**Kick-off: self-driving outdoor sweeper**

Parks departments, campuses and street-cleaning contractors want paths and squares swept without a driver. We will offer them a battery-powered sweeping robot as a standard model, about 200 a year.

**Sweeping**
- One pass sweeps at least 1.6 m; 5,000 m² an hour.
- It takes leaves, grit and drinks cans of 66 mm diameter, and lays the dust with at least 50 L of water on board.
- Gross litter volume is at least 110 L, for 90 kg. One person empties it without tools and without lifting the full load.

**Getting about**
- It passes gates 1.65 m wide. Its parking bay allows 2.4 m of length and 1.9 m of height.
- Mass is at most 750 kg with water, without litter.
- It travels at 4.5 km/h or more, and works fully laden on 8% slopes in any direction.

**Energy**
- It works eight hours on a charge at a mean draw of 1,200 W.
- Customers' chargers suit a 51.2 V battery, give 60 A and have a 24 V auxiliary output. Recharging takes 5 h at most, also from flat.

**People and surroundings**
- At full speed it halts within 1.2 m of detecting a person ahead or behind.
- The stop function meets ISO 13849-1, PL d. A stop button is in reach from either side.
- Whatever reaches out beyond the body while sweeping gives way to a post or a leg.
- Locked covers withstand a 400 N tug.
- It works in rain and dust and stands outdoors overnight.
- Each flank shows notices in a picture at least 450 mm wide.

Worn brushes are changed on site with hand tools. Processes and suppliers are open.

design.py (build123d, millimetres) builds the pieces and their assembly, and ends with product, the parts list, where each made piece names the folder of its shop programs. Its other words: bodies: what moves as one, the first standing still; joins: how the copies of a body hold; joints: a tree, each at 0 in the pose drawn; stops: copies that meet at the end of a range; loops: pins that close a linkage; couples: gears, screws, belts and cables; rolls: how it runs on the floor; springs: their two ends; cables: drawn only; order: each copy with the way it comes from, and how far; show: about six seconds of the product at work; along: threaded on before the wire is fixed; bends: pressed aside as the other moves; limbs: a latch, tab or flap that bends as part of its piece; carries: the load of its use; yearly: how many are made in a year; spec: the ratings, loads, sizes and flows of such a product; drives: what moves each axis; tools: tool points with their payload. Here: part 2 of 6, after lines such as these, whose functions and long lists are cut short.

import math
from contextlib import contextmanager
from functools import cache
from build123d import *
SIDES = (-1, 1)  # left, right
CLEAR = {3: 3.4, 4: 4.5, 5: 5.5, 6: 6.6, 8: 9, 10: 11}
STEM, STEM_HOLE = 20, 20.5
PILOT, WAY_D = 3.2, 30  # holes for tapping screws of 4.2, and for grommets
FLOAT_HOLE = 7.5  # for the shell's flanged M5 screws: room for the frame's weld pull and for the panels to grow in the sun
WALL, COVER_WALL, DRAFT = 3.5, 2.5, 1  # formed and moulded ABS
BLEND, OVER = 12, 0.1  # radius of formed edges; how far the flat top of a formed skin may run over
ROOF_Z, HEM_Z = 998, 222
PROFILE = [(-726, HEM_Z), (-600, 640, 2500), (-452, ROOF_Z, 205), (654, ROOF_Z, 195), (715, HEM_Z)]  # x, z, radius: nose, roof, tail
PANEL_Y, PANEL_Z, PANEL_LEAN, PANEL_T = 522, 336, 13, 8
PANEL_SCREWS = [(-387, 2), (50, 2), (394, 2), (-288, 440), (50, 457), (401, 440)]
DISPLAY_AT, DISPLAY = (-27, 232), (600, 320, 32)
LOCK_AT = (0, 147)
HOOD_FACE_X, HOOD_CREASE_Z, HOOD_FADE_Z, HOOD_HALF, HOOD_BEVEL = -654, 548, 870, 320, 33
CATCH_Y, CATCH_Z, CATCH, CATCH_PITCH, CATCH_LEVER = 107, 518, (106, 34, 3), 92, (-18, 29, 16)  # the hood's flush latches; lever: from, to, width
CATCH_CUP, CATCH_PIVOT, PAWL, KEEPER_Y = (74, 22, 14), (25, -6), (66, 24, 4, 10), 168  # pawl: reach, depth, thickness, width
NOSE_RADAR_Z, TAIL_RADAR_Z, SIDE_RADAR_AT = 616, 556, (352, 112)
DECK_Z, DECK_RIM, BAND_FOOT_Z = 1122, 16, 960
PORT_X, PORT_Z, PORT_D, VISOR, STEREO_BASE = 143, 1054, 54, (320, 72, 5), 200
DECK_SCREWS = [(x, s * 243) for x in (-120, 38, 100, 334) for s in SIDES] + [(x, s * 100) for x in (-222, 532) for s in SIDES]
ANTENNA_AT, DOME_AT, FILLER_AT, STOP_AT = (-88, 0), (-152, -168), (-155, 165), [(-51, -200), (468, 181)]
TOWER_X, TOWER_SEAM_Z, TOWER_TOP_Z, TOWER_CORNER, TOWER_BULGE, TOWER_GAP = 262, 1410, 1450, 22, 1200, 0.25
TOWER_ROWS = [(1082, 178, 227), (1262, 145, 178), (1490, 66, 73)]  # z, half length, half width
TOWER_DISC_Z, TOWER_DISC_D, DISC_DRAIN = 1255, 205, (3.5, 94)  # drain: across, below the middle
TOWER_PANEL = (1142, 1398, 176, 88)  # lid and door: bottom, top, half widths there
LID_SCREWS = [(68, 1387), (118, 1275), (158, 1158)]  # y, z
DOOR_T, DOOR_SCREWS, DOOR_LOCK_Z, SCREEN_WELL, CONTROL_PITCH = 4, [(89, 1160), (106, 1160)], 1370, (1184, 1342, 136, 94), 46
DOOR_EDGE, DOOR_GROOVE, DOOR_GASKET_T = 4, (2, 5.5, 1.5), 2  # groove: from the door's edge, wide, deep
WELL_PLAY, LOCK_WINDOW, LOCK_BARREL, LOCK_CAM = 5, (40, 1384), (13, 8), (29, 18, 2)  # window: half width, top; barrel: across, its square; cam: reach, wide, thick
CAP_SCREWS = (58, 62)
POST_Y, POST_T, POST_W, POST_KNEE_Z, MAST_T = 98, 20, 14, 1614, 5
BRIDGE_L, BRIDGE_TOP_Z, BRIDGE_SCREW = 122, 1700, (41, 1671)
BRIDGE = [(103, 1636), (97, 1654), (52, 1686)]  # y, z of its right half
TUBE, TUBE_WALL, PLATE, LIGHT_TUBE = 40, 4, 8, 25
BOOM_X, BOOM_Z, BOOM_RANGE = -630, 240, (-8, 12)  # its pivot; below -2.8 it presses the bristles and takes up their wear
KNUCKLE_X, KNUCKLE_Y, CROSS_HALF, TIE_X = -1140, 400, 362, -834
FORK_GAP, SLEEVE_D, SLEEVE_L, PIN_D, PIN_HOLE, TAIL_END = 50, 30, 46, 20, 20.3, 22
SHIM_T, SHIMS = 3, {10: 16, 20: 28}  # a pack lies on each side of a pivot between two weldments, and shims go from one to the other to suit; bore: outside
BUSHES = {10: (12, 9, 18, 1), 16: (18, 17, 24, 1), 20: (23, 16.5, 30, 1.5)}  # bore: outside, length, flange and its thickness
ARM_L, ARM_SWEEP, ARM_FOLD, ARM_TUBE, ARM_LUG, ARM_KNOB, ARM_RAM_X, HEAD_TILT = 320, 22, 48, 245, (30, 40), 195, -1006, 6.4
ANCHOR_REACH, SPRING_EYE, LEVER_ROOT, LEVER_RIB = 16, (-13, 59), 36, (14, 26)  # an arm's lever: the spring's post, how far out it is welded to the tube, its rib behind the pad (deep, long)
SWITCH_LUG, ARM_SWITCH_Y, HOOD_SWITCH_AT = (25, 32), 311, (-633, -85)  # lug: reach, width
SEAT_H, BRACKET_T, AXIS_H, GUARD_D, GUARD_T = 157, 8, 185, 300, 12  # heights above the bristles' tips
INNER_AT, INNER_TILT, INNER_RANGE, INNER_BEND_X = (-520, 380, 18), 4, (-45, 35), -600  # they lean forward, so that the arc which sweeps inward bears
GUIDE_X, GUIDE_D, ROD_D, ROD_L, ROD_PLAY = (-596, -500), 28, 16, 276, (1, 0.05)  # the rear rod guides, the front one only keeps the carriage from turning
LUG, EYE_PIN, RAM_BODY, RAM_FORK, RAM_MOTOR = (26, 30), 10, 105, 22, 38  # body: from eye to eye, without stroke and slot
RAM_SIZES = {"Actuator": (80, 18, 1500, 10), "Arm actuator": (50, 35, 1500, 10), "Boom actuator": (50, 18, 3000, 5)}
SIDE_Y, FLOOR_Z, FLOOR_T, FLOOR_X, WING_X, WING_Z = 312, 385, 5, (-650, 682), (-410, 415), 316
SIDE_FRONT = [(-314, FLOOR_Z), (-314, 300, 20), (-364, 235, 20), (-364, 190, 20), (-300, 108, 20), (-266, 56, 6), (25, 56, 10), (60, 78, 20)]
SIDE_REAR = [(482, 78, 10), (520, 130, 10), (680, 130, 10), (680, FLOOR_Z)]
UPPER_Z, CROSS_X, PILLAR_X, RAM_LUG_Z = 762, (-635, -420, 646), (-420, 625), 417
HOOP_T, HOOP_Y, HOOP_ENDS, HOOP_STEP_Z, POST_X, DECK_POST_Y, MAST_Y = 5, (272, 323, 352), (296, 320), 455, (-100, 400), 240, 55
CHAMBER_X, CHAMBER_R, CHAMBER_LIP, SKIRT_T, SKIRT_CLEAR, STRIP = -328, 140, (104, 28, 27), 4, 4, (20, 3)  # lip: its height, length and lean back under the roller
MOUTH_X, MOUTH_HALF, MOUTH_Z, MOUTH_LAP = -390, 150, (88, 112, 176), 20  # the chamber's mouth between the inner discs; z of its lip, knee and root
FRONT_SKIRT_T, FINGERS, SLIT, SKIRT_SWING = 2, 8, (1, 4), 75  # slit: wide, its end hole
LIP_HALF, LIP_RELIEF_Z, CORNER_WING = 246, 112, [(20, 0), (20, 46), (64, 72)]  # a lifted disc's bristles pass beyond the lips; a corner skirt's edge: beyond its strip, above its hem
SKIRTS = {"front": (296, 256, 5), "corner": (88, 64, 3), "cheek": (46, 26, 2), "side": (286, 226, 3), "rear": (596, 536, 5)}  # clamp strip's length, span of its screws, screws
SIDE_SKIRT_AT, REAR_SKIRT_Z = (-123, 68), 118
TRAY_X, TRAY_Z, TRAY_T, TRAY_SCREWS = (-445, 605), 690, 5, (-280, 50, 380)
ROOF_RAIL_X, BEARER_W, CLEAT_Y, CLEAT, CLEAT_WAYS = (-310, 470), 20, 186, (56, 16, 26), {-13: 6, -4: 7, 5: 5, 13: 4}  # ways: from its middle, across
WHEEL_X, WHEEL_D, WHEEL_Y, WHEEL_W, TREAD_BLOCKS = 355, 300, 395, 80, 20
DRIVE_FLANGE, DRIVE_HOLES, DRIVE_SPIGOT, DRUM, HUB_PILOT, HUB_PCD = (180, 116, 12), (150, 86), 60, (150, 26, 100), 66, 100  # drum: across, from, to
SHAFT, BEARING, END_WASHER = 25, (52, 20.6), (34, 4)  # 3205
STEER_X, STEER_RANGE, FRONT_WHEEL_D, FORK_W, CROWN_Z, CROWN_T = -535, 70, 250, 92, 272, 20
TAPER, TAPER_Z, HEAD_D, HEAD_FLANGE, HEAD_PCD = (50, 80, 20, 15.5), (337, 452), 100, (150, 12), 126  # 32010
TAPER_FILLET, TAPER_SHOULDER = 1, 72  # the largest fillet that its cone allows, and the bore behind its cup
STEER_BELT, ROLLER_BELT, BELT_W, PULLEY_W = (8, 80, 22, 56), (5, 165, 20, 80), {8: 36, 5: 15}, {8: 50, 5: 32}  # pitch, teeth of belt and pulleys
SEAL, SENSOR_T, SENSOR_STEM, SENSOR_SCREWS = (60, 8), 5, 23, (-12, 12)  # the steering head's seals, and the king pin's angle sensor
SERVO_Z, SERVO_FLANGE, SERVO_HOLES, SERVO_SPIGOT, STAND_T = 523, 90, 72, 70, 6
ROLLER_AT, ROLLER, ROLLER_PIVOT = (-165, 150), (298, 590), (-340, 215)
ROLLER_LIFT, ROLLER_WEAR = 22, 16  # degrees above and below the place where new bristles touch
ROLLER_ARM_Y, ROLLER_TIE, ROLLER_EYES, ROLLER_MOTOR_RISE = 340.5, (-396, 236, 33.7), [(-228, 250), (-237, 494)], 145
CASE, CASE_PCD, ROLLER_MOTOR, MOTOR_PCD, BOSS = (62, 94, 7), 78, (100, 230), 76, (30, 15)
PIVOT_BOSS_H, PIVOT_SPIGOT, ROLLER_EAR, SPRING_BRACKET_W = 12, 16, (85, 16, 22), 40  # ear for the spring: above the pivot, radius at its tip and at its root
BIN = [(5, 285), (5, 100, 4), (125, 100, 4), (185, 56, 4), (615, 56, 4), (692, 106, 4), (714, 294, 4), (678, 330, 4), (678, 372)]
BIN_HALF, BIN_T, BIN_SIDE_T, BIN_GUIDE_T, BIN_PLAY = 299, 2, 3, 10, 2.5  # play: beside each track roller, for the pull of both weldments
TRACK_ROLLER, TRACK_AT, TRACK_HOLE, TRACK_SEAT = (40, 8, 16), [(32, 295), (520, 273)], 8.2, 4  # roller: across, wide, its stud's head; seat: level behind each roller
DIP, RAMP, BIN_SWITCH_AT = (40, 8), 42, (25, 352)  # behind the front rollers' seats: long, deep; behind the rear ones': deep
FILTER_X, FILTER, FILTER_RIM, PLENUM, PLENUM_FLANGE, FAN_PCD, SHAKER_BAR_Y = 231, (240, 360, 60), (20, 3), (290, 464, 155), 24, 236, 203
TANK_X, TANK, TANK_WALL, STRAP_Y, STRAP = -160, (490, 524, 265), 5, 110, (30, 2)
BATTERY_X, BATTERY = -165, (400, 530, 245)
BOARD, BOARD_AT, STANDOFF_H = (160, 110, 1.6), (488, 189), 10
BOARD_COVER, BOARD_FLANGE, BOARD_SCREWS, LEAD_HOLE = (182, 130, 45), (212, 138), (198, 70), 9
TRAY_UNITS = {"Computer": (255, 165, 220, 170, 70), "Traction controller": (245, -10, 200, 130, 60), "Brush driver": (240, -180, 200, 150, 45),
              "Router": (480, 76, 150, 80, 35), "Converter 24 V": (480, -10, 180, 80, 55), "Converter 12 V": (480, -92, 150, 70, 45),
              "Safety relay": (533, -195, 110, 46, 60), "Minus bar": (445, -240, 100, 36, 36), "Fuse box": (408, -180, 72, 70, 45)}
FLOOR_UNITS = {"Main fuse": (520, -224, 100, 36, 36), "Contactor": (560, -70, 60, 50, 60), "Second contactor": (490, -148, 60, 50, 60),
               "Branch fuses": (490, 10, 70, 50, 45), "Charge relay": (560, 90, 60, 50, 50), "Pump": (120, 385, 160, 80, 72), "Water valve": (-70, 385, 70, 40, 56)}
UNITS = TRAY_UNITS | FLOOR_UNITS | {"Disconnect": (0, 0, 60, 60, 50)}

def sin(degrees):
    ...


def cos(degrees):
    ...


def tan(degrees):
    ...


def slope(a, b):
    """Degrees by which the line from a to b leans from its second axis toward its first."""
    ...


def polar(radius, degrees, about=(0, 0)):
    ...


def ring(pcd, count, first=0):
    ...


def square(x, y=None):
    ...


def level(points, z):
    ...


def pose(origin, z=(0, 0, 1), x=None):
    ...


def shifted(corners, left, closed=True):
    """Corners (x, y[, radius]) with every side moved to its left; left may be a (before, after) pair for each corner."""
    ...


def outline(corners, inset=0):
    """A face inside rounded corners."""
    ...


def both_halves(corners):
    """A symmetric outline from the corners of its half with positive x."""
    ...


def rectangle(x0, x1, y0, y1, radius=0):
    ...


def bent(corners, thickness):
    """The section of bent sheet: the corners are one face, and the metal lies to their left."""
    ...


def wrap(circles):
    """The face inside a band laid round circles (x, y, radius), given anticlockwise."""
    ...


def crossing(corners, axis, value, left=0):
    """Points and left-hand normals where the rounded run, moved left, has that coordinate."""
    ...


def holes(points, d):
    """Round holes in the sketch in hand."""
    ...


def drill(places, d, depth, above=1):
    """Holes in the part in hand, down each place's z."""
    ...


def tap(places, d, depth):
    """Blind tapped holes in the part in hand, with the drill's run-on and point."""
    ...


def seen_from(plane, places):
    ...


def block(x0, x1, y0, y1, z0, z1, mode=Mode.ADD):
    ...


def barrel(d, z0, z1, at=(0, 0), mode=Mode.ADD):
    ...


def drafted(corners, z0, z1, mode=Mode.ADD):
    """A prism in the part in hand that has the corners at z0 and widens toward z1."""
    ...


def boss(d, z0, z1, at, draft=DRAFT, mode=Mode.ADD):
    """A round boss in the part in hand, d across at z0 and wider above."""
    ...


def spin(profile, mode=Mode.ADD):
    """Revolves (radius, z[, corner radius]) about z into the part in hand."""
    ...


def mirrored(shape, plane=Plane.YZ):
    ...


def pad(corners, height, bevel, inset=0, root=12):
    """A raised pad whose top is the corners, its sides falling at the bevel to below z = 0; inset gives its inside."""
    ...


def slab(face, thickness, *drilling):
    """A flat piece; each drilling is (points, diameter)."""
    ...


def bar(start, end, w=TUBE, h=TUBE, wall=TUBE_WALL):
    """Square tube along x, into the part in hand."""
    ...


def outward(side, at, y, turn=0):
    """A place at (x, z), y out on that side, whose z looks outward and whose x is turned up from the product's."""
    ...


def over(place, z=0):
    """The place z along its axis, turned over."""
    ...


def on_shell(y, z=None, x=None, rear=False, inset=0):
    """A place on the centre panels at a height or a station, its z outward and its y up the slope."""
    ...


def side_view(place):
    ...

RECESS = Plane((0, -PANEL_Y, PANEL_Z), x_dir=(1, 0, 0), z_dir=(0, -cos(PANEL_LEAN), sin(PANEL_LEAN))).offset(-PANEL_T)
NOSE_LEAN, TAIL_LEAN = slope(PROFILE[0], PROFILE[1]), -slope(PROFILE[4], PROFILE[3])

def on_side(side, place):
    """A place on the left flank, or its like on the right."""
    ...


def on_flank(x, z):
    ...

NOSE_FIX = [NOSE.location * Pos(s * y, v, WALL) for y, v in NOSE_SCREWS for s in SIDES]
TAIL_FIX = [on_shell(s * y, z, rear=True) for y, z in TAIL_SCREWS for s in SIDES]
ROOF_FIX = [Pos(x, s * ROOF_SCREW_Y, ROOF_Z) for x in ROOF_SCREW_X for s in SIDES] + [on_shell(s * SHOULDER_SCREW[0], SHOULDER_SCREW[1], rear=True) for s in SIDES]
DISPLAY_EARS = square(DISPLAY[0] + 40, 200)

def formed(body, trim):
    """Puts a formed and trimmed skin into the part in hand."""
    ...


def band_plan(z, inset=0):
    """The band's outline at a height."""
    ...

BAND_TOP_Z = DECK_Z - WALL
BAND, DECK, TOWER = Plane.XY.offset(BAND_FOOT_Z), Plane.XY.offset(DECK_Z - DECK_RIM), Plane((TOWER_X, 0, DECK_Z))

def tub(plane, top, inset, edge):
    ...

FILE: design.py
def make_visor():
    with BuildPart() as visor:
        with BuildSketch():
            SlotOverall(*VISOR[:2])
        extrude(amount=VISOR[2])
    return visor.part


@cache
def deck_body(inset):
    return tub(DECK, DECK_Z - inset, inset - WALL - 0.5, 7 - inset)


def deck_trim():
    with BuildSketch() as trim:
        add(outline(band_plan(DECK.origin.Z, -20)))
        with Locations((TOWER_X, 0)):  # the mast and the tower's leads pass here
            RectangleRounded(200, 220, 12, mode=Mode.SUBTRACT)
    return trim.sketch


def make_deck():
    with BuildPart() as deck:
        formed(deck_body, deck_trim())
        for points, d in ((DECK_SCREWS, CLEAR[4]), ([ANTENNA_AT, DOME_AT], STEM_HOLE), (STOP_AT, 22.3), ([FILLER_AT], 40.5)):
            drill([Pos(*p, DECK_RIM) for p in points], d, 6)
    return deck.part


def tower_edge(half):
    """A face of the tower in section, from the rows' half sizes."""
    return [(half(row), row[0] - DECK_Z, TOWER_BULGE * (k == 1)) for k, row in enumerate(TOWER_ROWS)]


def on_tower(way, across, z, inset=0):
    """A place on the tower's face that looks toward way (degrees from +x)."""
    point, normal = crossing(tower_edge(lambda row: row[2 if way % 180 else 1]), 1, z - DECK_Z, inset)[0]
    return Rot(0, 0, way) * pose((point.X, across, point.Y), (-normal.X, 0, -normal.Y), (0, 1, 0))


@cache
def tower_form(inset):
    corner = lambda row: (row[1] + row[2] - TOWER_CORNER) / math.sqrt(2)
    with BuildPart() as form:
        for k, (way, half) in enumerate(((0, lambda row: row[1]), (90, lambda row: row[2]), (45, corner), (135, corner))):
            extrude(Rot(0, 0, way) * (Plane.XZ * outline(both_halves(tower_edge(half)), inset)), 400, both=True, mode=Mode.INTERSECT if k else Mode.ADD)
        slanted = [face for face in form.faces() if min(abs(face.normal_at().X), abs(face.normal_at().Y)) > 0.3]
        fillet([edge for face in slanted for edge in face.edges() if edge.bounding_box().size.Z > 20], BLEND - inset)
    return form.part


@cache
def tower_body(inset):
    with BuildPart() as body:
        add(tower_form(inset))
        split(bisect_by=Plane.XY.offset(TOWER_SEAM_Z - DECK_Z - inset), keep=Keep.BOTTOM)
        fillet(body.edges().group_by(Axis.Z)[-1], 8 - inset)
    return body.part


TOWER_BACK = Plane((0, 0, 0), x_dir=(0, 1, 0), z_dir=-Plane(on_tower(180, 0, DECK_Z + 10)).z_dir)  # it lies on its front while the window is cut


def well_outline():
    low, high, wide, narrow = SCREEN_WELL
    return both_halves([(wide, low - DECK_Z, 8), (narrow, high - DECK_Z, 8)])


def tower_window():
    """The screen's well passes here, and so does the lock with its cam turned aside."""
    low, high = shifted(well_outline(), -WELL_PLAY)[:2]
    corners = both_halves([low, high, (LOCK_WINDOW[0], high[1], 8), (LOCK_WINDOW[0], LOCK_WINDOW[1] - DECK_Z, 8)])
    return outline([(y, TOWER_BACK.to_local_coords(on_tower(0, y, z + DECK_Z).position).Y, r) for y, z, r in corners])


DOOR_LOCK = on_tower(0, 0, DOOR_LOCK_Z, -DOOR_T)
POST_FEET, POST_FOOT_Z = [(0, s * (POST_Y - POST_W / 2)) for s in SIDES], TOWER_SEAM_Z + MAST_T
CAP_FIX = [Pos(a * CAP_SCREWS[0], b * CAP_SCREWS[1]) for a in SIDES for b in SIDES]
LID_FIX = [on_tower(180, s * y, z, -2.5) for y, z in LID_SCREWS for s in SIDES]
DOOR_FIX = [on_tower(0, s * y, z, -DOOR_T) for y, z in DOOR_SCREWS for s in SIDES]


def make_tower():
    with BuildPart() as tower:
        formed(tower_body, Pos(0, 0, TOWER_GAP) * outline(rectangle(-200, 200, -250, 250)))
        extrude(TOWER_BACK * tower_window(), 300, dir=TOWER_BACK.z_dir, mode=Mode.SUBTRACT)
        top = Pos(0, 0, TOWER_SEAM_Z - DECK_Z)
        drill([top * p for p in CAP_FIX], CLEAR[5], 6)
        drill([top], 50, 6)
        drill([top * Pos(*p) for p in POST_FEET], 12, 6)  # room for the heads of the posts' screws
        drill([on_tower(180, 0, TOWER_DISC_Z)], 80, 8)  # hand hole behind the lid
        drill(LID_FIX + DOOR_FIX, CLEAR[4], 12)
    return tower.part


def make_tower_sealant():
    """The bead that bonds the tower to the deck and shuts their seam against rain."""
    with BuildPart() as bead:
        add(tower_form(-2))
        block(-250, 250, -250, 250, 0, 2, Mode.INTERSECT)
        add(tower_form(0), mode=Mode.SUBTRACT)
    return bead.part


@cache
def tower_face(inset):
    """The tower's front and back, drawn on sideways."""
    return Solid.extrude(Pos(0, -300) * (Plane.XZ * outline(both_halves(tower_edge(lambda row: row[1])), inset)), (0, 600, 0))


def punch(way, corners, draft, inset=0):
    """A prism through the front or the back inside corners (y, z); it narrows outward by the draft."""
    return Solid.make_loft([(Plane.YZ.offset(x * cos(way)) * outline(corners, inset + (x - 130) * tan(draft))).outer_wire() for x in (60, 200)], True)


def tower_patch(way, corners, outer, inner, inset=0, mode=Mode.ADD):
    """The tower's skin between two offsets, inside corners (y, z) as seen from the front or the back."""
    with BuildPart(mode=Mode.PRIVATE) as patch:
        add(tower_face(-outer))
        add(tower_face(-inner), mode=Mode.SUBTRACT)
        add(punch(way, [(c[0], c[1] - DECK_Z, *c[2:]) for c in corners], DRAFT, inset), mode=Mode.INTERSECT)
    add(patch.part, mode=mode)


def tower_panel(margin, radius):
    bottom, top, wide, narrow = TOWER_PANEL
    return shifted(both_halves([(wide, bottom, radius + margin), ((wide + narrow) / 2 + 10, (bottom + top) / 2, 900), (narrow, top, radius + margin)]), margin)


def lid_moulding():
    raised = [(y * 0.97, max(z, TOWER_PANEL[0] + 8), r) for y, z, r in tower_panel(20, 10)]
    with BuildPart() as lid:
        tower_patch(180, tower_panel(0, 6), COVER_WALL, 0.05)
        tower_patch(180, raised, 13, 1)
        tower_patch(180, raised, 13 - COVER_WALL, -1, COVER_WALL, Mode.SUBTRACT)
    return lid.part


def make_tower_lid():
    with BuildPart() as lid:
        add(lid_moulding())
        drill(LID_FIX, 4.8, 4, 0.5)
    return lid.part


SCREEN = on_tower(0, 0, (SCREEN_WELL[0] + SCREEN_WELL[1]) / 2 - 12) * Pos(0, 0, -30)
*DOOR_BUTTONS, KEY_SWITCH = [SCREEN * Pos((k - 1.5) * CONTROL_PITCH, 70, 0) for k in range(4)]


def door_groove(floor):
    """A band round the door's edge, from the bottom of its groove to an offset from the tower."""
    edge, wide, deep = DOOR_GROOVE
    with BuildPart() as band:
        tower_patch(0, tower_panel(DOOR_EDGE + edge, 10), deep, floor)
        add(punch(0, [(y, z - DECK_Z, r) for y, z, r in tower_panel(DOOR_EDGE + edge + wide, 5)], -DRAFT), mode=Mode.SUBTRACT)
    return band.part


def make_door_gasket():
    """Bought: foam tape in the door's groove, which screws and lock press onto the tower"""
    return door_groove(DOOR_GROOVE[2] - DOOR_GASKET_T)


def door_moulding():
    with BuildPart() as well:
        add(punch(0, well_outline(), -DRAFT, -3))
        add(tower_face(-2), mode=Mode.INTERSECT)
        split(bisect_by=Plane(SCREEN).offset(-3), keep=Keep.TOP)
    with BuildPart() as room:
        add(punch(0, well_outline(), -DRAFT))
        split(bisect_by=Plane(SCREEN), keep=Keep.TOP)
    with BuildPart() as door:
        tower_patch(0, tower_panel(DOOR_EDGE, 8), DOOR_T, 0.05)
        add(door_groove(-1), mode=Mode.SUBTRACT)
        add(well.part)
        add(room.part, mode=Mode.SUBTRACT)
    return door.part


def make_tower_door():
    with BuildPart() as door:
        add(door_moulding())
        drill(DOOR_FIX, 4.8, DOOR_T + 2)
        drill([DOOR_LOCK, KEY_SWITCH] + DOOR_BUTTONS, STEM_HOLE, DOOR_T + 2)
        drill([SCREEN], 24, 4)
    return door.part


TOWER_DISCS = [on_tower(way, 0, TOWER_DISC_Z) for way in (-90, 90)]


def disc_seat():
    """The tower's side, as a disc sees it."""
    side = Solid.extrude(Pos(-300, 0) * (Plane.YZ * outline(both_halves(tower_edge(lambda row: row[2])), -0.05)), (600, 0, 0))
    return Plane(TOWER_DISCS[0]).to_local_coords(side)


def disc_moulding():
    r = TOWER_DISC_D / 2
    with BuildPart() as disc:
        spin([(0, -8), (r + 0.5, -8), (r - 0.3, 3.6, 3), (r / 2, 8, 1000), (0, 8)])
        spin([(0, -8), (r - 3.5, -8), (r - 4.2, 1), (r / 2, 8 - COVER_WALL, 1000), (0, 8 - COVER_WALL)], Mode.SUBTRACT)
        add(disc_seat(), mode=Mode.SUBTRACT)
    return disc.part


def make_tower_disc():
    with BuildPart() as disc:
        add(disc_moulding())
        drill([Pos(0, -DISC_DRAIN[1], 8)], DISC_DRAIN[0], 12)
    return disc.part


CAP_TOP, CAP_SEAM = TOWER_TOP_Z - DECK_Z, TOWER_SEAM_Z - DECK_Z
LIDAR_FIX = [Pos(s * 36, 0) for s in SIDES]


def post_ways():
    """Where the bridge's posts pass through the cap."""
    with BuildPart() as ways:
        for _, y in POST_FEET:
            drafted(rectangle(-POST_T / 2 - 0.4, POST_T / 2 + 0.4, y - POST_W / 2 - 0.4, y + POST_W / 2 + 0.4), CAP_TOP + 1, CAP_SEAM - 1)
    return ways.part


def make_tower_cap():
    foot = CAP_SEAM + MAST_T
    with BuildPart() as outside:
        add(tower_form(0))
        block(-200, 200, -200, 200, CAP_SEAM, CAP_TOP, Mode.INTERSECT)
        fillet(outside.edges().group_by(Axis.Z)[-1], 4)
    with BuildPart() as cap:
        block(-200, 200, -200, 200, CAP_SEAM, CAP_TOP)
        add(tower_form(WALL).split(Plane.XY.offset(CAP_TOP - WALL), Keep.BOTTOM), mode=Mode.SUBTRACT)
        for place in CAP_FIX:
            boss(12.5, foot, CAP_TOP, tuple(place.position)[:2])
        add(outside.part, mode=Mode.INTERSECT)
        add(post_ways(), mode=Mode.SUBTRACT)
        for s in SIDES:
            drafted(rectangle(-POST_T / 2, POST_T / 2, s * (POST_Y - 2), s * 130), CAP_TOP - 22, CAP_TOP, Mode.SUBTRACT)
        for place in CAP_FIX:
            boss(CLEAR[5] + 1.2, foot, CAP_TOP - 5, tuple(place.position)[:2], -DRAFT, Mode.SUBTRACT)
        drill([p * Pos(0, 0, CAP_TOP) for p in CAP_FIX], 10, 6)
        drill([p * Pos(0, 0, CAP_TOP) for p in LIDAR_FIX], CLEAR[5], 6)
        drill([Pos(0, 0, CAP_TOP)], 24, 6)
        drill([Pos(0, POST_Y - 22, CAP_TOP)], LEAD_HOLE, 6)  # the bridge camera's lead, in a bush
    return cap.part


def make_bridge_plate():  # carries the posts, under the cap
    corners = [(22, -POST_Y - 1, 5), (68, -72, 8), (68, 72, 8), (22, POST_Y + 1, 5)]
    return slab(outline(both_halves(corners)), MAST_T, (square(2 * CAP_SCREWS[0], 2 * CAP_SCREWS[1]), CLEAR[5]), (POST_FEET, CLEAR[6]), ([(0, 0)], 50))


def make_bridge_post():
    y, z = BRIDGE_SCREW
    with BuildPart() as post:
        with BuildSketch():
            add(outline([(POST_Y, POST_FOOT_Z), (POST_Y, POST_KNEE_Z + 6, 20), (y + 3, z + 8, 4), (y - 9, z + 8, 4), (y - 9, z - 4, 4), (POST_Y - 11, POST_KNEE_Z, 14),
                         (POST_Y - POST_W, TOWER_TOP_Z + 16), (POST_Y - POST_W, POST_FOOT_Z)]))
            holes([BRIDGE_SCREW], 4)
        extrude(amount=POST_T)
        tap([pose((POST_FEET[1][1], POST_FOOT_Z, POST_T / 2), (0, -1, 0))], 6, 14)
    return post.part


def bridge_moulding():
    (tip_y, tip_z), _, (top_y, top_z) = BRIDGE
    y, z = BRIDGE_SCREW

    def arch(corners, half, mode=Mode.ADD):
        """Corners (y, z) drawn along x to both sides, with draft on the ends."""
        with BuildPart(mode=Mode.PRIVATE) as prism:
            extrude(Plane.YZ * outline(both_halves(corners)), 100, both=True)
            drafted(rectangle(-half, half, -150, 150), BRIDGE_TOP_Z, tip_z - 10, Mode.INTERSECT)
        add(prism.part, mode=mode)
    crown = lambda inset: Pos(0, 0, top_z) * pad(rectangle(-46, 46, -44, 44, 6), BRIDGE_TOP_Z - top_z, 72, inset, 2 + inset)
    with BuildPart() as hollow:
        arch([(tip_y - 2, tip_z - 4), (tip_y - 9, tip_z + 16), (top_y - 1, top_z - 3)], BRIDGE_L / 2 - 3.5)
        add(crown(3))
        arch([(87.5, 1650), (87, 1665.5), (51, 1692)], 18)
        for a in SIDES:
            for b in SIDES:  # cheeks that clamp the posts, ribbed to the end walls
                drafted(rectangle(a * (POST_T / 2 + 0.5), a * (POST_T / 2 + 3), b * (y - 6), b * (y + 16)), z - 5, BRIDGE_TOP_Z, Mode.SUBTRACT)
                drafted(rectangle(a * (POST_T / 2 + 2), a * BRIDGE_L, b * (y - 5.5), b * (y - 3.5)), z - 5, BRIDGE_TOP_Z, Mode.SUBTRACT)
    with BuildPart() as cap:
        arch(BRIDGE, BRIDGE_L / 2 - 0.5)
        add(crown(0))
        arch([(90.5, 1650), (90, 1667, 3), (52, 1695, 3)], 21)
        add(hollow.part, mode=Mode.SUBTRACT)
        add(bridge_parting(), mode=Mode.SUBTRACT)
    return cap.part


def bridge_parting():
    (tip_y, tip_z), _, (top_y, _) = BRIDGE
    corners = [(150, tip_z - 50), (150, tip_z), (tip_y - 4, tip_z), (top_y - 4, BRIDGE_SCREW[1] - 10)]
    return Solid.extrude(Plane.YZ.offset(-100) * outline(both_halves(corners)), (200, 0, 0))


BRIDGE_FIX = [pose((a * BRIDGE_L / 2, b * BRIDGE_SCREW[0], BRIDGE_SCREW[1]), (a, 0, 0)) for a in SIDES for b in SIDES]


def make_bridge_cap():
    with BuildPart() as cap:
        add(bridge_moulding())
        drill(BRIDGE_FIX, CLEAR[4], BRIDGE_L / 2)
    return cap.part


# ---- Where the running gear lies

@cache
def loop(drive):
    """Pitch radii, centre distance, the runs' slope and their length in pitches, of a belt."""
    pitch, length, *teeth = drive
    r1, r2 = (n * pitch / math.tau for n in teeth)
    apart = length * pitch / 3
    for _ in range(30):
        lean = math.degrees(math.asin((r1 - r2) / apart))
        straight = (length - teeth[0] * (0.5 + lean / 180) - teeth[1] * (0.5 - lean / 180)) / 2
        apart = straight * pitch / cos(lean)
    return r1, r2, apart, lean, straight


FLOOR_TOP, RAIL_Y, SIDE_OUT = FLOOR_Z + FLOOR_T, SIDE_Y - TUBE / 2, SIDE_Y + PLATE
RAIL_Z, RAIL_TOP, RAIL_IN, TRAY_SEAT_Z = FLOOR_TOP + TUBE / 2, FLOOR_TOP + TUBE, SIDE_Y - TUBE, UPPER_Z + TUBE / 2 + BOSS[1]
AXLE = (WHEEL_X, WHEEL_D / 2)
DRIVE_SCREWS = [(AXLE[0] + x, AXLE[1] + z) for x, z in square(*DRIVE_HOLES)]
SERVO_Y = loop(STEER_BELT)[2]
ROLLER_MOTOR_AT = polar(loop(ROLLER_BELT)[2], ROLLER_MOTOR_RISE, ROLLER_AT)
GUIDE_Y, LIFT_X = RAIL_IN - LUG[1], GUIDE_X[1] - 52
GUIDES = [(x, s * GUIDE_Y) for s in SIDES for x in GUIDE_X]
HEAD_SCREWS = [polar(HEAD_PCD / 2, 30 + 60 * k, (STEER_X, 0)) for k in range(6)]
BATTERY_FEET = square(BATTERY[0] + 22, 200)
PLENUM_SCREWS = square(PLENUM[0] + PLENUM_FLANGE, 300) + [(0, s * (PLENUM[1] + PLENUM_FLANGE) / 2) for s in SIDES]
FILTER_SCREWS = square(FILTER[0] + FILTER_RIM[0] + 2, 240)
SKIRT_HOLES = {kind: [(span * (k / (count - 1) - 0.5), 0) for k in range(count)] for kind, (_, span, count) in SKIRTS.items()}
LIP_END = polar(CHAMBER_LIP[1], CHAMBER_LIP[2] - 90, (CHAMBER_X, CHAMBER_LIP[0]))
# Each skirt's row of screws, on the face that it lies on
ROW_UP, CHEEK_OUT = STRIP[0] / 2 + 1, MOUTH_HALF + BIN_T
FRONT_SKIRT = pose((MOUTH_X, 0, MOUTH_Z[0] + ROW_UP), (-1, 0, 0), (0, -1, 0))
CHEEK_SKIRT_AT = (MOUTH_X + BIN_T + SKIRTS["cheek"][0] / 2, MOUTH_Z[0] + ROW_UP)
CORNER_SKIRTS = [pose((LIP_END[0], s * (CHEEK_OUT + SKIRT_T + 0.5 + SKIRTS["corner"][0] / 2), LIP_END[1]), (-cos(CHAMBER_LIP[2]), 0, -sin(CHAMBER_LIP[2])), (0, -1, 0)) * Pos(0, ROW_UP) for s in SIDES]
REAR_SKIRT = pose((BIN[0][0], 0, REAR_SKIRT_Z), (-1, 0, 0), (0, -1, 0))
SKIRT_DROP = {"front": MOUTH_Z[0] + ROW_UP - SKIRT_CLEAR, "corner": round((CORNER_SKIRTS[0].position.Z - SKIRT_CLEAR - SKIRT_T * sin(CHAMBER_LIP[2])) / cos(CHAMBER_LIP[2])),
              "side": SIDE_SKIRT_AT[1] - SKIRT_CLEAR, "rear": REAR_SKIRT_Z - SKIRT_CLEAR}
STRAP_FEET = [(TANK_X + x, y) for x, y in square(TANK[0] + 44, 2 * STRAP_Y)]
BOARD_HOLES = square(BOARD[0] - 10, BOARD[1] - 10)
WEB = RECESS.offset(-WALL - TRAY_T)  # the back of the left display carrier
FLOOR_WAY, TRAY_WAYS = (-466, -112), [(105, -190), (105, -150), FLOOR_UNITS["Second contactor"][:2]]  # cables pass here


def ram_shut(kind):
    """From eye to eye with the rod right in, and the pin at the far end of its slot."""
    return RAM_BODY + sum(RAM_SIZES[kind][:2])


def inner_disc(side):
    x, y, z = INNER_AT
    return Pos(x, side * y, z) * Rot(0, -INNER_TILT, 0) * Rot(0, 0, 90 * side)


INNER_SEAT = (inner_disc(1) * Pos(0, 0, SEAT_H)).position
CARRIAGE_Z = INNER_SEAT.Z - (INNER_SEAT.X - INNER_BEND_X) * tan(INNER_TILT)
GUIDE_Z, GUIDE_L = CARRIAGE_Z + INNER_RANGE[1] + 1, ROD_L + INNER_RANGE[0] - INNER_RANGE[1] - 2
LIFT_LUG_Z = CARRIAGE_Z + LUG[1] + ram_shut("Actuator") + INNER_RANGE[1]


def unit_feet(name):
    x, y, length, _, _ = UNITS[name]
    return [(x + s * (length / 2 + 8), y) for s in SIDES]


def web_y(z, plane=WEB):
    return -plane.origin.Y - (z - plane.origin.Z) * tan(PANEL_LEAN)


# ---- The chassis, MIG-welded and powder-coated as one, and the skirts, tray and carriers that are screwed to it

def make_floor():
    knee, foot = (web_y(FLOOR_TOP), FLOOR_TOP, 2 * FLOOR_T + 1), (web_y(WING_Z), WING_Z)
    with BuildPart() as floor:
        extrude(Plane.YZ.offset(WING_X[0]) * bent(both_halves([foot, knee]), FLOOR_T), WING_X[1] - WING_X[0], dir=(1, 0, 0))
        block(*FLOOR_X, -SIDE_OUT, SIDE_OUT, FLOOR_Z, FLOOR_TOP)
        with BuildSketch(Plane.XY.offset(FLOOR_Z)):
            with Locations((FILTER_X, 0)):
                RectangleRounded(FILTER[0] + 2, FILTER[1] + 2, 2)
            for s in SIDES:  # the actuators stand through these
                add(outline(rectangle(LIFT_X - 22, LIFT_X + 22, s * (GUIDE_Y - RAM_MOTOR - 23), s * (GUIDE_Y + 22), 8)))
            add(outline(rectangle(-262, -135, SIDE_OUT + 1, ROLLER_ARM_Y + 22, 8)))
        extrude(amount=FLOOR_T, mode=Mode.SUBTRACT)
        for points, d in (([(STEER_X, 0)], HEAD_D + 0.5), (HEAD_SCREWS, CLEAR[10]), (GUIDES, GUIDE_D + 0.3),
                          ([(FILTER_X + x, y) for x, y in PLENUM_SCREWS + FILTER_SCREWS + square(50, 2 * SHAKER_BAR_Y)], 5), ([p for name in FLOOR_UNITS for p in unit_feet(name)], 5),
                          ([FLOOR_WAY], WAY_D)):
            drill(level(points, FLOOR_TOP), d, FLOOR_T)
        drill([on_side(s, WEB.location * Pos(*p)) for p in PANEL_SCREWS[:3] for s in SIDES], 5, FLOOR_T + 1)
    return floor.part


def make_side_plate():
    reach = math.dist(ROLLER_PIVOT, ROLLER_AT)
    with BuildSketch() as side:
        add(outline(SIDE_FRONT + SIDE_REAR))
        turns = (-ROLLER_WEAR, 0, ROLLER_LIFT)
        SlotArc(Edge.make_three_point_arc(*[polar(reach, 90 - slope(ROLLER_PIVOT, ROLLER_AT) + turn, ROLLER_PIVOT) for turn in turns]), 40, mode=Mode.SUBTRACT)
    skirt_screws = [(SIDE_SKIRT_AT[0] + x, SIDE_SKIRT_AT[1]) for x, _ in SKIRT_HOLES["side"]]
    return slab(side.sketch, PLATE, ([AXLE], DRIVE_SPIGOT + 0.4), (DRIVE_SCREWS, CLEAR[10]), ([BIN_SWITCH_AT], STEM_HOLE), (skirt_screws, 5), ([ROLLER_PIVOT], PIVOT_SPIGOT + 0.2))


def rail(z):
    """A rail that fits between a hoop's legs."""
    ends = [Plane(on_shell(0, z, rear=rear, inset=WALL + HOOP_T)) for rear in (False, True)]
    with BuildPart() as tube:
        bar(-800, 800)
        for end in ends:
            split(bisect_by=Plane(end.origin - (0, 0, z), z_dir=end.z_dir), keep=Keep.BOTTOM)
    return tube.part


def make_lower_rail():
    return rail(RAIL_Z)


def make_upper_rail():
    return rail(UPPER_Z)


def length_of(length, size=TUBE, wall=TUBE_WALL, tapped=()):
    with BuildPart() as tube:
        bar(-length / 2, length / 2, size, size, wall)
        for x in tapped:
            drill([Pos(x, 0, size / 2)], 4, wall + 1)
    return tube.part


CLEAT_SCREWS, CLEAT_OUT = [s * (CLEAT[0] / 2 - 6) for s in SIDES], 17


def make_cross_tube():
    return length_of(2 * RAIL_IN)


def make_front_tube():
    return length_of(2 * RAIL_IN, tapped=[s * CLEAT_Y + y for s in SIDES for y in CLEAT_SCREWS])


CATCH_TUBE_X, CATCH_TUBE_FOOT = -624, CATCH_Z + 25


def make_catch_tube():
    with BuildPart() as tube:
        add(length_of(2 * RAIL_IN, LIGHT_TUBE, 2))
        drill([Pos(y, 0, LIGHT_TUBE / 2) for y in SENSOR_SCREWS], CLEAR[5], LIGHT_TUBE + 1)
    return tube.part

def make_keeper():
    """The hood's foot lies on its front edge, and a latch's pawl grips its back."""
    front, back, tail, low = HOOD_FACE_X + WALL + 0.05, HOOD_FACE_X + PAWL[1], CATCH_TUBE_X + 9, CATCH_Z - 14
    return slab(outline([(front, low, 2), (back, low, 2), (back, CATCH_Z + 9, 3), (tail, CATCH_Z + 17, 2), (tail, CATCH_TUBE_FOOT), (CATCH_TUBE_X - 14, CATCH_TUBE_FOOT), (front, CATCH_Z + 12, 4)]), PLATE)


def make_sensor_arm():
    """Holds the angle sensor over the king pin."""
    return slab(outline(rectangle(CATCH_TUBE_X - 9, STEER_X + 20, -20, 20, 6)), SENSOR_T, ([(CATCH_TUBE_X, y) for y in SENSOR_SCREWS], 5), ([(STEER_X, 0)], STEM_HOLE))


def make_pillar():
    return length_of(UPPER_Z - RAIL_Z - TUBE)


def make_bearer():
    """The battery slides out over the left rail on two of these."""
    with BuildPart() as bearer:
        block(-RAIL_IN, RAIL_IN, -BEARER_W / 2, BEARER_W / 2, -TUBE / 2, TUBE / 2)
        tap([Pos(y, 0, TUBE / 2) for _, y in BATTERY_FEET[:2]], 8, 16)
    return bearer.part


FRAME_T = 4
DECK_FRAME_Z, MAST_TOP_Z, ROOF_RAIL_TOP = BAND_TOP_Z - WALL - FRAME_T, TOWER_SEAM_Z - WALL - MAST_T, ROOF_Z - WALL - HOOP_T


def make_roof_rail():
    return length_of(ROOF_RAIL_X[1] - ROOF_RAIL_X[0], LIGHT_TUBE, 2)


def make_roof_tie():
    return length_of(2 * HOOP_Y[0], LIGHT_TUBE, 2)


def make_deck_post():
    return length_of(DECK_FRAME_Z - ROOF_RAIL_TOP, LIGHT_TUBE, 2)


def make_mast_post():
    return length_of(MAST_TOP_Z - DECK_FRAME_Z - FRAME_T, LIGHT_TUBE, 2)


@cache
def make_right_hoop():
    inner, outer, wide = HOOP_Y
    line = shifted(PROFILE, -WALL - HOOP_T, False)
    ends = [side_view(on_shell(0, z, rear=rear, inset=WALL + HOOP_T)) for z, rear in zip(HOOP_ENDS, (False, True))]
    strip = Plane.XZ * bent([ends[0], *line[1:4], ends[1]], HOOP_T)
    with BuildPart() as hoop:
        extrude(Pos(0, inner) * strip, outer - inner, dir=(0, 1, 0))
        for rear in (False, True):  # wider below, for the screws of nose and tail
            with Locations(on_shell((inner + wide) / 2, HOOP_STEP_Z, rear=rear) * Pos(0, 0, -WALL)):
                Box(wide - inner, (HOOP_STEP_Z - on_shell(0, HOOP_ENDS[rear], rear=rear, inset=WALL + HOOP_T).position.Z) / cos((NOSE_LEAN, TAIL_LEAN)[rear]) - (WALL + HOOP_T) * tan((NOSE_LEAN, TAIL_LEAN)[rear]),
                    HOOP_T, align=(Align.CENTER, Align.MAX, Align.MAX))
        with Locations(on_shell(0, FLOOR_Z, rear=True)):  # the bin passes here
            Box(2 * (SIDE_Y + 2), 200, 40, align=(Align.CENTER, Align.MAX, Align.CENTER), mode=Mode.SUBTRACT)
        drill([place for place in NOSE_FIX + TAIL_FIX + ROOF_FIX if place.position.Y > 0], 5, 10)
    return hoop.part


def make_left_hoop():
    return mirrored(make_right_hoop(), Plane.XZ)


def make_deck_frame():
    with BuildSketch() as frame:
        add(outline(band_plan(DECK_FRAME_Z, WALL + 8)))
        add(outline(band_plan(BAND_TOP_Z, 30)), mode=Mode.SUBTRACT)
        with Locations((TOWER_X, 0)):
            Rectangle(80, 2 * DECK_POST_Y)
    return slab(frame.sketch, FRAME_T, (DECK_SCREWS, 4), ([(TOWER_X, 0)], 50))


def make_mast_plate():
    return slab(outline(rectangle(-70, 70, -74, 74, 12)), MAST_T, (square(2 * CAP_SCREWS[0], 2 * CAP_SCREWS[1]), 5), ([(0, 0)], 50))


def make_head_plate():
    return slab(outline(rectangle(CROSS_X[0] + TUBE / 2, CROSS_X[1] - TUBE / 2, -80, 80)), HEAD_FLANGE[1], ([(STEER_X, 0)], HEAD_D + 0.5), (HEAD_SCREWS, 10))


def make_servo_stand():
    half, high = 64, SERVO_Z - FLOOR_TOP
    with BuildPart() as stand:
        extrude(Plane.XZ * bent(both_halves([(half, 0), (half, high, 2 * STAND_T)]), STAND_T), 48, both=True)
        with BuildSketch(Plane.XY.offset(high)):  # the servo shifts here, to tighten the belt
            SlotOverall(SERVO_SPIGOT + 5, SERVO_SPIGOT + 1, rotation=90)
        extrude(amount=-STAND_T, mode=Mode.SUBTRACT)
        drill(level(square(SERVO_HOLES), high), 6, STAND_T)
    return stand.part


def make_chamber_wall():
    """Leads the litter up and over the roller; beside the mouth its lips and their skirts lean back, behind the inner discs' bristles."""
    with BuildPart() as wall:
        extrude(Plane.XZ * bent([(CHAMBER_X + CHAMBER_R + 20, FLOOR_Z), (CHAMBER_X, FLOOR_Z, CHAMBER_R), (CHAMBER_X, CHAMBER_LIP[0], 2 * BIN_T), LIP_END], BIN_T), SIDE_Y, both=True)
        block(MOUTH_X, 0, -MOUTH_HALF, MOUTH_HALF, 0, MOUTH_Z[2], Mode.SUBTRACT)
        for s in SIDES:
            block(MOUTH_X, 0, s * LIP_HALF, s * SIDE_OUT, 0, LIP_RELIEF_Z, Mode.SUBTRACT)
        drill([place * Pos(*p) for place in CORNER_SKIRTS for p in SKIRT_HOLES["corner"]], CLEAR[5], BIN_T + 1)
    return wall.part


def make_mouth():
    """Holds the front skirt so far ahead of the roller that it swings up over a can and stays clear of the bristles."""
    lip, knee, root = MOUTH_Z
    with BuildPart() as sheet:
        extrude(Plane.XZ * bent([(CHAMBER_X - BIN_T, root + MOUTH_LAP), (CHAMBER_X - BIN_T, root, BIN_T), (MOUTH_X, knee, 2 * BIN_T), (MOUTH_X, lip)], BIN_T), MOUTH_HALF, both=True)
        drill([FRONT_SKIRT * Pos(*p) for p in SKIRT_HOLES["front"]], CLEAR[5], BIN_T + 1)
    return sheet.part


def lip_x(z):
    """The front of the chamber wall's lips, drawn on down to a height."""
    return CHAMBER_X + (CHAMBER_LIP[0] - z) * tan(CHAMBER_LIP[2])


def make_mouth_cheek():
    lip, knee, root = MOUTH_Z
    corners = [(CHAMBER_X, root + BIN_T), (MOUTH_X, knee), (MOUTH_X, lip), (lip_x(lip), lip), (CHAMBER_X, CHAMBER_LIP[0])]
    return slab(outline(corners), BIN_T, ([(CHEEK_SKIRT_AT[0] + x, CHEEK_SKIRT_AT[1]) for x, _ in SKIRT_HOLES["cheek"]], CLEAR[5]))


def make_hanger():
    """The holes of all four are drilled and reamed in one line, once they are welded on."""
    return slab(outline([(FLOOR_X[0], FLOOR_Z), (BOOM_X - 26, BOOM_Z - 26, 24), (BOOM_X + 24, BOOM_Z - 26, 24), (BOOM_X + 56, FLOOR_Z)]), PLATE, ([(BOOM_X, BOOM_Z)], PIN_D))


def eye_plate(reach, wide=LUG[0], hole=EYE_PIN + 0.2):
    """Takes an actuator's fork, an eye bolt, a switch or a nozzle; its eye is the origin and its foot lies toward -x."""
    with BuildSketch() as lug:
        Circle(wide / 2)
        Rectangle(reach, wide, align=(Align.MAX, Align.CENTER))
    return slab(lug.sketch, PLATE, ([(0, 0)], hole))


def make_lug():
    return eye_plate(LUG[1])


def make_arm_lug():
    return eye_plate(ARM_LUG[1])


def make_anchor_lug():
    return eye_plate(ANCHOR_REACH)


def make_switch_lug():
    return eye_plate(*SWITCH_LUG, STEM_HOLE)


def make_lift_bracket():
    """Stands on a lower rail and carries an inner disc's actuator; drawn in y and z."""
    front, back, top = GUIDE_Y - LUG[0] / 2, SIDE_Y - 2 * TUBE_WALL, LIFT_LUG_Z + LUG[0] / 2
    return slab(outline([(front, top - LUG[0], 11), (RAIL_IN, top - LUG[0]), (RAIL_IN, RAIL_TOP), (back, RAIL_TOP), (back, top, 11), (front, top, 11)]), PLATE, ([(GUIDE_Y, LIFT_LUG_Z)], EYE_PIN + 0.2))


def make_lift_post():
    x, z = ROLLER_EYES[1]
    return slab(outline([(x - 80, FLOOR_TOP), (x - 34, FLOOR_TOP), (x - 34, z - 13, 6), (x + 13, z - 13, 12), (x + 13, z + 13, 12), (x - 60, z + 22, 20)]), PLATE, ([(x, z)], EYE_PIN + 0.2))


def make_guide_tube():
    with BuildPart() as tube:
        barrel(GUIDE_D, 0, GUIDE_L)
        barrel(BUSHES[ROD_D][0], 0, GUIDE_L, mode=Mode.SUBTRACT)
    return tube.part


def make_boss():
    with BuildPart() as boss:
        barrel(BOSS[0], 0, BOSS[1])
        barrel(8, 0, BOSS[1], mode=Mode.SUBTRACT)
    return boss.part


def make_bin_guide():
    """The bin's track rollers stand on two level seats in its slot. Both pairs run down as soon as the bin is pulled, which takes it off its seal, and on down
    until it stands on its wheels. The guide's tongue doubles the side plate under the wheel drive."""
    r = TRACK_ROLLER[0] / 2
    (front, high), (rear, low) = ((x, z - r) for x, z in TRACK_AT)
    start, end, top = front - r, SIDE_REAR[-1][0], high + 2 * r + 1
    tongue = [(WHEEL_X - 150, low - 20, 30), (WHEEL_X - 100, AXLE[1] - 62, 16), (WHEEL_X + 100, AXLE[1] - 62, 16), (WHEEL_X + 150, low - RAMP - 25, 30)]
    track = [(end, low - RAMP), (rear + TRACK_SEAT, low, r), (rear - r, low), (front + TRACK_SEAT + DIP[0], high - DIP[1], 3 * r), (front + TRACK_SEAT, high, r), (start, high, 4)]
    return slab(outline([(start - 14, low - 20, 5), *tongue, (end, low - RAMP - 25), *track, (start, top, 4), (end, top), (end, top + 20), (start - 14, top + 20, 5)]), BIN_GUIDE_T, (DRIVE_SCREWS, 10))


def stay_place():
    """The inner face of the left flank at its lowest screw."""
    return on_flank(*LOCK_AT) * Pos(0, 0, -WALL - 0.1)


def make_flank_stay():
    with BuildPart() as stay:
        barrel(20, -300, 0)
        split(bisect_by=Plane(seen_from(Plane(stay_place()), [outward(-1, LOCK_AT, SIDE_OUT)])[0]), keep=Keep.TOP)
        tap([Pos()], 8, 18)
    return stay.part


def skirt(kind):
    half = SKIRTS[kind][0] / 2
    return slab(outline(rectangle(-half, half, -SKIRT_DROP[kind], STRIP[0] / 2, 3)), SKIRT_T, (SKIRT_HOLES[kind], 6))


def clamp_strip(kind):
    half = SKIRTS[kind][0] / 2
    return slab(outline(rectangle(-half, half, -STRIP[0] / 2, STRIP[0] / 2, 3)), STRIP[1], (SKIRT_HOLES[kind], CLEAR[5]))


def make_front_skirt():
    """Thin, and slit into fingers, so that litter lifts only those that it meets."""
    wide, drop = SKIRTS["front"][0], SKIRT_DROP["front"]
    ends = [((k / FINGERS - 0.5) * wide, -ROW_UP - SLIT[1] / 2) for k in range(1, FINGERS)]
    with BuildSketch() as rubber:
        add(outline(rectangle(-wide / 2, wide / 2, -drop, STRIP[0] / 2, 3)))
        with Locations(*ends):
            Rectangle(SLIT[0], drop, align=(Align.CENTER, Align.MAX), mode=Mode.SUBTRACT)
    return slab(rubber.sketch, FRONT_SKIRT_T, (ends, SLIT[1]), (SKIRT_HOLES["front"], 6))


def make_corner_skirt():
    """Its wing, toward +x, reaches on to the side plate above an inner disc's bristles."""
    half, hem, top = SKIRTS["corner"][0] / 2, -SKIRT_DROP["corner"], STRIP[0] / 2
    corners = [(-half, top, 3), (-half, hem, 3), *[(half + out, hem + high, 3) for out, high in CORNER_WING], (half + CORNER_WING[-1][0], top, 3)]
    return slab(outline(corners), SKIRT_T, (SKIRT_HOLES["corner"], 6))


def make_cheek_skirt():
    (x, z), front, top = CHEEK_SKIRT_AT, MOUTH_X - FRONT_SKIRT_T, CHEEK_SKIRT_AT[1] + STRIP[0] / 2
    corners = [(front, top, 3), (front, SKIRT_CLEAR, 3), (lip_x(SKIRT_CLEAR) - 1, SKIRT_CLEAR, 3), (lip_x(top) - 1, top, 3)]
    return slab(Pos(-x, -z) * outline(corners), SKIRT_T, (SKIRT_HOLES["cheek"], 6))


def make_side_skirt():
    return skirt("side")


def make_rear_skirt():
    return skirt("rear")


def make_rear_strip():
    return clamp_strip("rear")


def make_front_strip():
    return clamp_strip("front")


def make_corner_strip():
    return clamp_strip("corner")


def make_cheek_strip():
    return clamp_strip("cheek")


def make_side_strip():
    return clamp_strip("side")


def make_tray():
    wall = RAIL_IN - 2
    with BuildPart() as tray:
        section = both_halves([(SIDE_Y, TRAY_SEAT_Z), (wall, TRAY_SEAT_Z, TRAY_T), (wall, TRAY_Z - TRAY_T, 2 * TRAY_T)])
        extrude(Plane.YZ.offset(TRAY_X[0]) * bent(section[::-1], TRAY_T), TRAY_X[1] - TRAY_X[0], dir=(1, 0, 0))
        drill([Pos(x, s * RAIL_Y, TRAY_SEAT_Z + TRAY_T) for x in TRAY_SCREWS for s in SIDES], CLEAR[8], TRAY_T)
        drill(level(STRAP_FEET + [p for name in TRAY_UNITS for p in unit_feet(name)] + [(BOARD_AT[0] + x, BOARD_AT[1] + y) for x, y in square(*BOARD_SCREWS)], TRAY_Z), 5, TRAY_T)
        drill(level([(BOARD_AT[0] + x, BOARD_AT[1] + y) for x, y in BOARD_HOLES], TRAY_Z), 3, TRAY_T)
        drill(level(TRAY_WAYS, TRAY_Z), WAY_D, TRAY_T)
    return tray.part


@cache
def make_left_carrier():
    top = TRAY_SEAT_Z + 2 * TRAY_T
    face = RECESS.offset(-WALL)
    foot = face.from_local_coords((0, -14))
    with BuildPart() as carrier:
        extrude(Plane.YZ * bent([(-RAIL_Y + 18, top), (-web_y(top, face), top, 2 * TRAY_T), (foot.Y, foot.Z)], TRAY_T), 450, both=True)
        with BuildSketch(face):
            add(outline([(-404, -15), (420, -15), (420, 560), (-310, 560), (-310, 452), (-366, 408, 20), (-404, 100)]))
            with Locations(DISPLAY_AT):
                RectangleRounded(DISPLAY[0] + 2, DISPLAY[1] + 2, 4, mode=Mode.SUBTRACT)
            holes(PANEL_SCREWS[:3], FLOAT_HOLE)
            holes([SIDE_RADAR_AT], WAY_D)
        extrude(amount=-200, mode=Mode.INTERSECT)
        drill([face.location * Pos(*p) for p in PANEL_SCREWS[3:]] + [face.location * Pos(*DISPLAY_AT) * Pos(*p) for p in DISPLAY_EARS], 5, TRAY_T + 0.5)
        drill([Pos(x, -RAIL_Y, top) for x in TRAY_SCREWS], CLEAR[8], TRAY_T)
    return carrier.part


def make_right_carrier():
    return mirrored(make_left_carrier(), Plane.XZ)


# ---- Wheels and steering; turned pieces are (radius, z) outlines

def shank(d, z0, z1, lead=0.5):
    """Corners of a diameter that ends at z1 in a lead-in."""
    way = math.copysign(lead, z1 - z0)
    return [(d / 2, z0), (d / 2, z1 - way), (d / 2 - lead, z1)]


def mouth(d, z0, z1, lead=0.5):
    """Corners of a bore that opens at z1 in a lead-in."""
    way = math.copysign(lead, z1 - z0)
    return [(d / 2, z0), (d / 2, z1 - way), (d / 2 + lead, z1)]


def turned(profile, tapped=()):
    with BuildPart() as piece:
        spin(profile)
        for place in tapped:
            tap([place], 8, 20)
    return piece.part


BEARING_SEAT, TAPER_SEAT, BUSH_TIGHT = BEARING[0] - 0.015, TAPER[1] - 0.03, 0.08  # M7 and N7, each against a shoulder; the rolled bushes are sold oversize
PULLEY_TOP = TAPER_Z[1] + PULLEY_W[8]  # shims under the end washer set the taper bearings; they are left out
KING_PIN = [(0, CROWN_Z), *shank(TAPER[0], CROWN_Z + CROWN_T, CROWN_Z)[::-1], (SEAL[0] / 2, CROWN_Z + CROWN_T), (SEAL[0] / 2, TAPER_Z[0] - 1), (SEAL[0] / 2 - 1, TAPER_Z[0]),
            (TAPER[0] / 2, TAPER_Z[0], TAPER_FILLET), *shank(TAPER[0], TAPER_Z[0], TAPER_Z[1] - 1, 1)[1:], *shank(SHAFT, TAPER_Z[1] - 1, PULLEY_TOP - 0.2), (0, PULLEY_TOP - 0.2)]
HEAD_ENDS = (TAPER_Z[0] - SEAL[1] - 3, TAPER_Z[1] + SEAL[1] + 3)  # a lip seal sits in each, on the king pin's collar and on the pulley's hub
HEAD = [*mouth(TAPER_SEAT, TAPER_Z[0] + TAPER[2], HEAD_ENDS[0])[::-1], (TAPER_SHOULDER / 2, TAPER_Z[0] + TAPER[2]), (TAPER_SHOULDER / 2, TAPER_Z[1] - TAPER[2]), *mouth(TAPER_SEAT, TAPER_Z[1] - TAPER[2], HEAD_ENDS[1]),
        *shank(HEAD_D, FLOOR_Z, HEAD_ENDS[1], 1)[::-1], (HEAD_FLANGE[0] / 2, FLOOR_Z), (HEAD_FLANGE[0] / 2, FLOOR_Z - HEAD_FLANGE[1]), *shank(HEAD_D, FLOOR_Z - HEAD_FLANGE[1], HEAD_ENDS[0], 1)]
KEY, STEERING_KEY = (8, 7, 25), (8, 7, 45)  # DIN 6885 A, 4 deep in the shaft
KING_KEY_Z = TAPER_Z[1] + PULLEY_W[8] / 2


def pin_profile(grip):
    """A headed pin, tapped for the screw that clamps it in its fork; the head bears on z = 0."""
    return [(0, -grip), *shank(PIN_D - 0.06, 0, -grip, 1)[::-1], (14, 0), (14, 3), (13, 4), (0, 4)]


def sleeve_profile(under=0):
    """It is turned under size, and reamed for its bushes once it is welded in."""
    bore, lead = BUSHES[PIN_D][0] - under, 0.5 + under / 2
    return [*mouth(bore, 0, SLEEVE_L / 2, lead)[1:], (SLEEVE_D / 2, SLEEVE_L / 2), (SLEEVE_D / 2, -SLEEVE_L / 2), *mouth(bore, 0, -SLEEVE_L / 2, lead)[:0:-1]]


HANGER_GAP = FORK_GAP + 2 * SHIM_T
PIVOT_PIN, BOOM_PIN, AXLE_PIN = (pin_profile(gap + 2 * PLATE) for gap in (FORK_GAP, HANGER_GAP, FORK_W))


def key_place(z):
    return pose((SHAFT / 2 - 4, 0, z), (1, 0, 0), (0, 0, 1))


def key_plan(key):
    return wrap([(s * (key[2] - key[0]) / 2, 0, key[0] / 2) for s in SIDES])


def make_end_washer():
    return slab(Circle(END_WASHER[0] / 2), END_WASHER[1], ([(0, 0)], CLEAR[8]))


def make_steering_head():
    with BuildPart() as head:
        spin(HEAD)
        drill(level(ring(HEAD_PCD, 6, 30), FLOOR_Z), CLEAR[10], HEAD_FLANGE[1] + 1)
    return head.part


def make_king_pin():
    with BuildPart() as pin:
        spin(KING_PIN)
        tap([Pos(0, 0, PULLEY_TOP - 0.2)], 8, 20)
        extrude(key_place(KING_KEY_Z) * key_plan(STEERING_KEY), 5, dir=(1, 0, 0), mode=Mode.SUBTRACT)
    return pin.part


def make_fork_crown():
    return slab(outline(rectangle(-50, 50, -FORK_W / 2 - PLATE - 6, FORK_W / 2 + PLATE + 6, 6)), CROWN_T, ([(0, 0)], TAPER[0] + 0.3))


def make_fork_cheek():
    return slab(outline(both_halves([(46, CROWN_Z), (28, FRONT_WHEEL_D / 2 - 30, 26)])), PLATE, ([(0, FRONT_WHEEL_D / 2)], PIN_HOLE))


def make_axle_pin():
    return turned(AXLE_PIN, [over(Pos(), AXLE_PIN[0][1])])


def make_pivot_pin():
    return turned(PIVOT_PIN, [over(Pos(), PIVOT_PIN[0][1])])


def make_boom_pin():
    return turned(BOOM_PIN, [over(Pos(), BOOM_PIN[0][1])])


def make_sleeve():
    return turned(sleeve_profile())


# ---- Boom, arms and discs

def sleeved(length, pierced=()):
    """A tube along +x that takes a sleeve along z at its origin."""
    with BuildPart() as tube:
        bar(-TAIL_END, length)
        barrel(SLEEVE_D + 0.2, -TUBE, TUBE, mode=Mode.SUBTRACT)
        for place in pierced:
            drill([place], CLEAR[8], TUBE_WALL + 1)
    return tube.part


KNOB_AT = pose((ARM_KNOB, TUBE / 2, 0), (0, 1, 0))


def make_beam():
    return sleeved(BOOM_X - KNUCKLE_X - TUBE / 2)
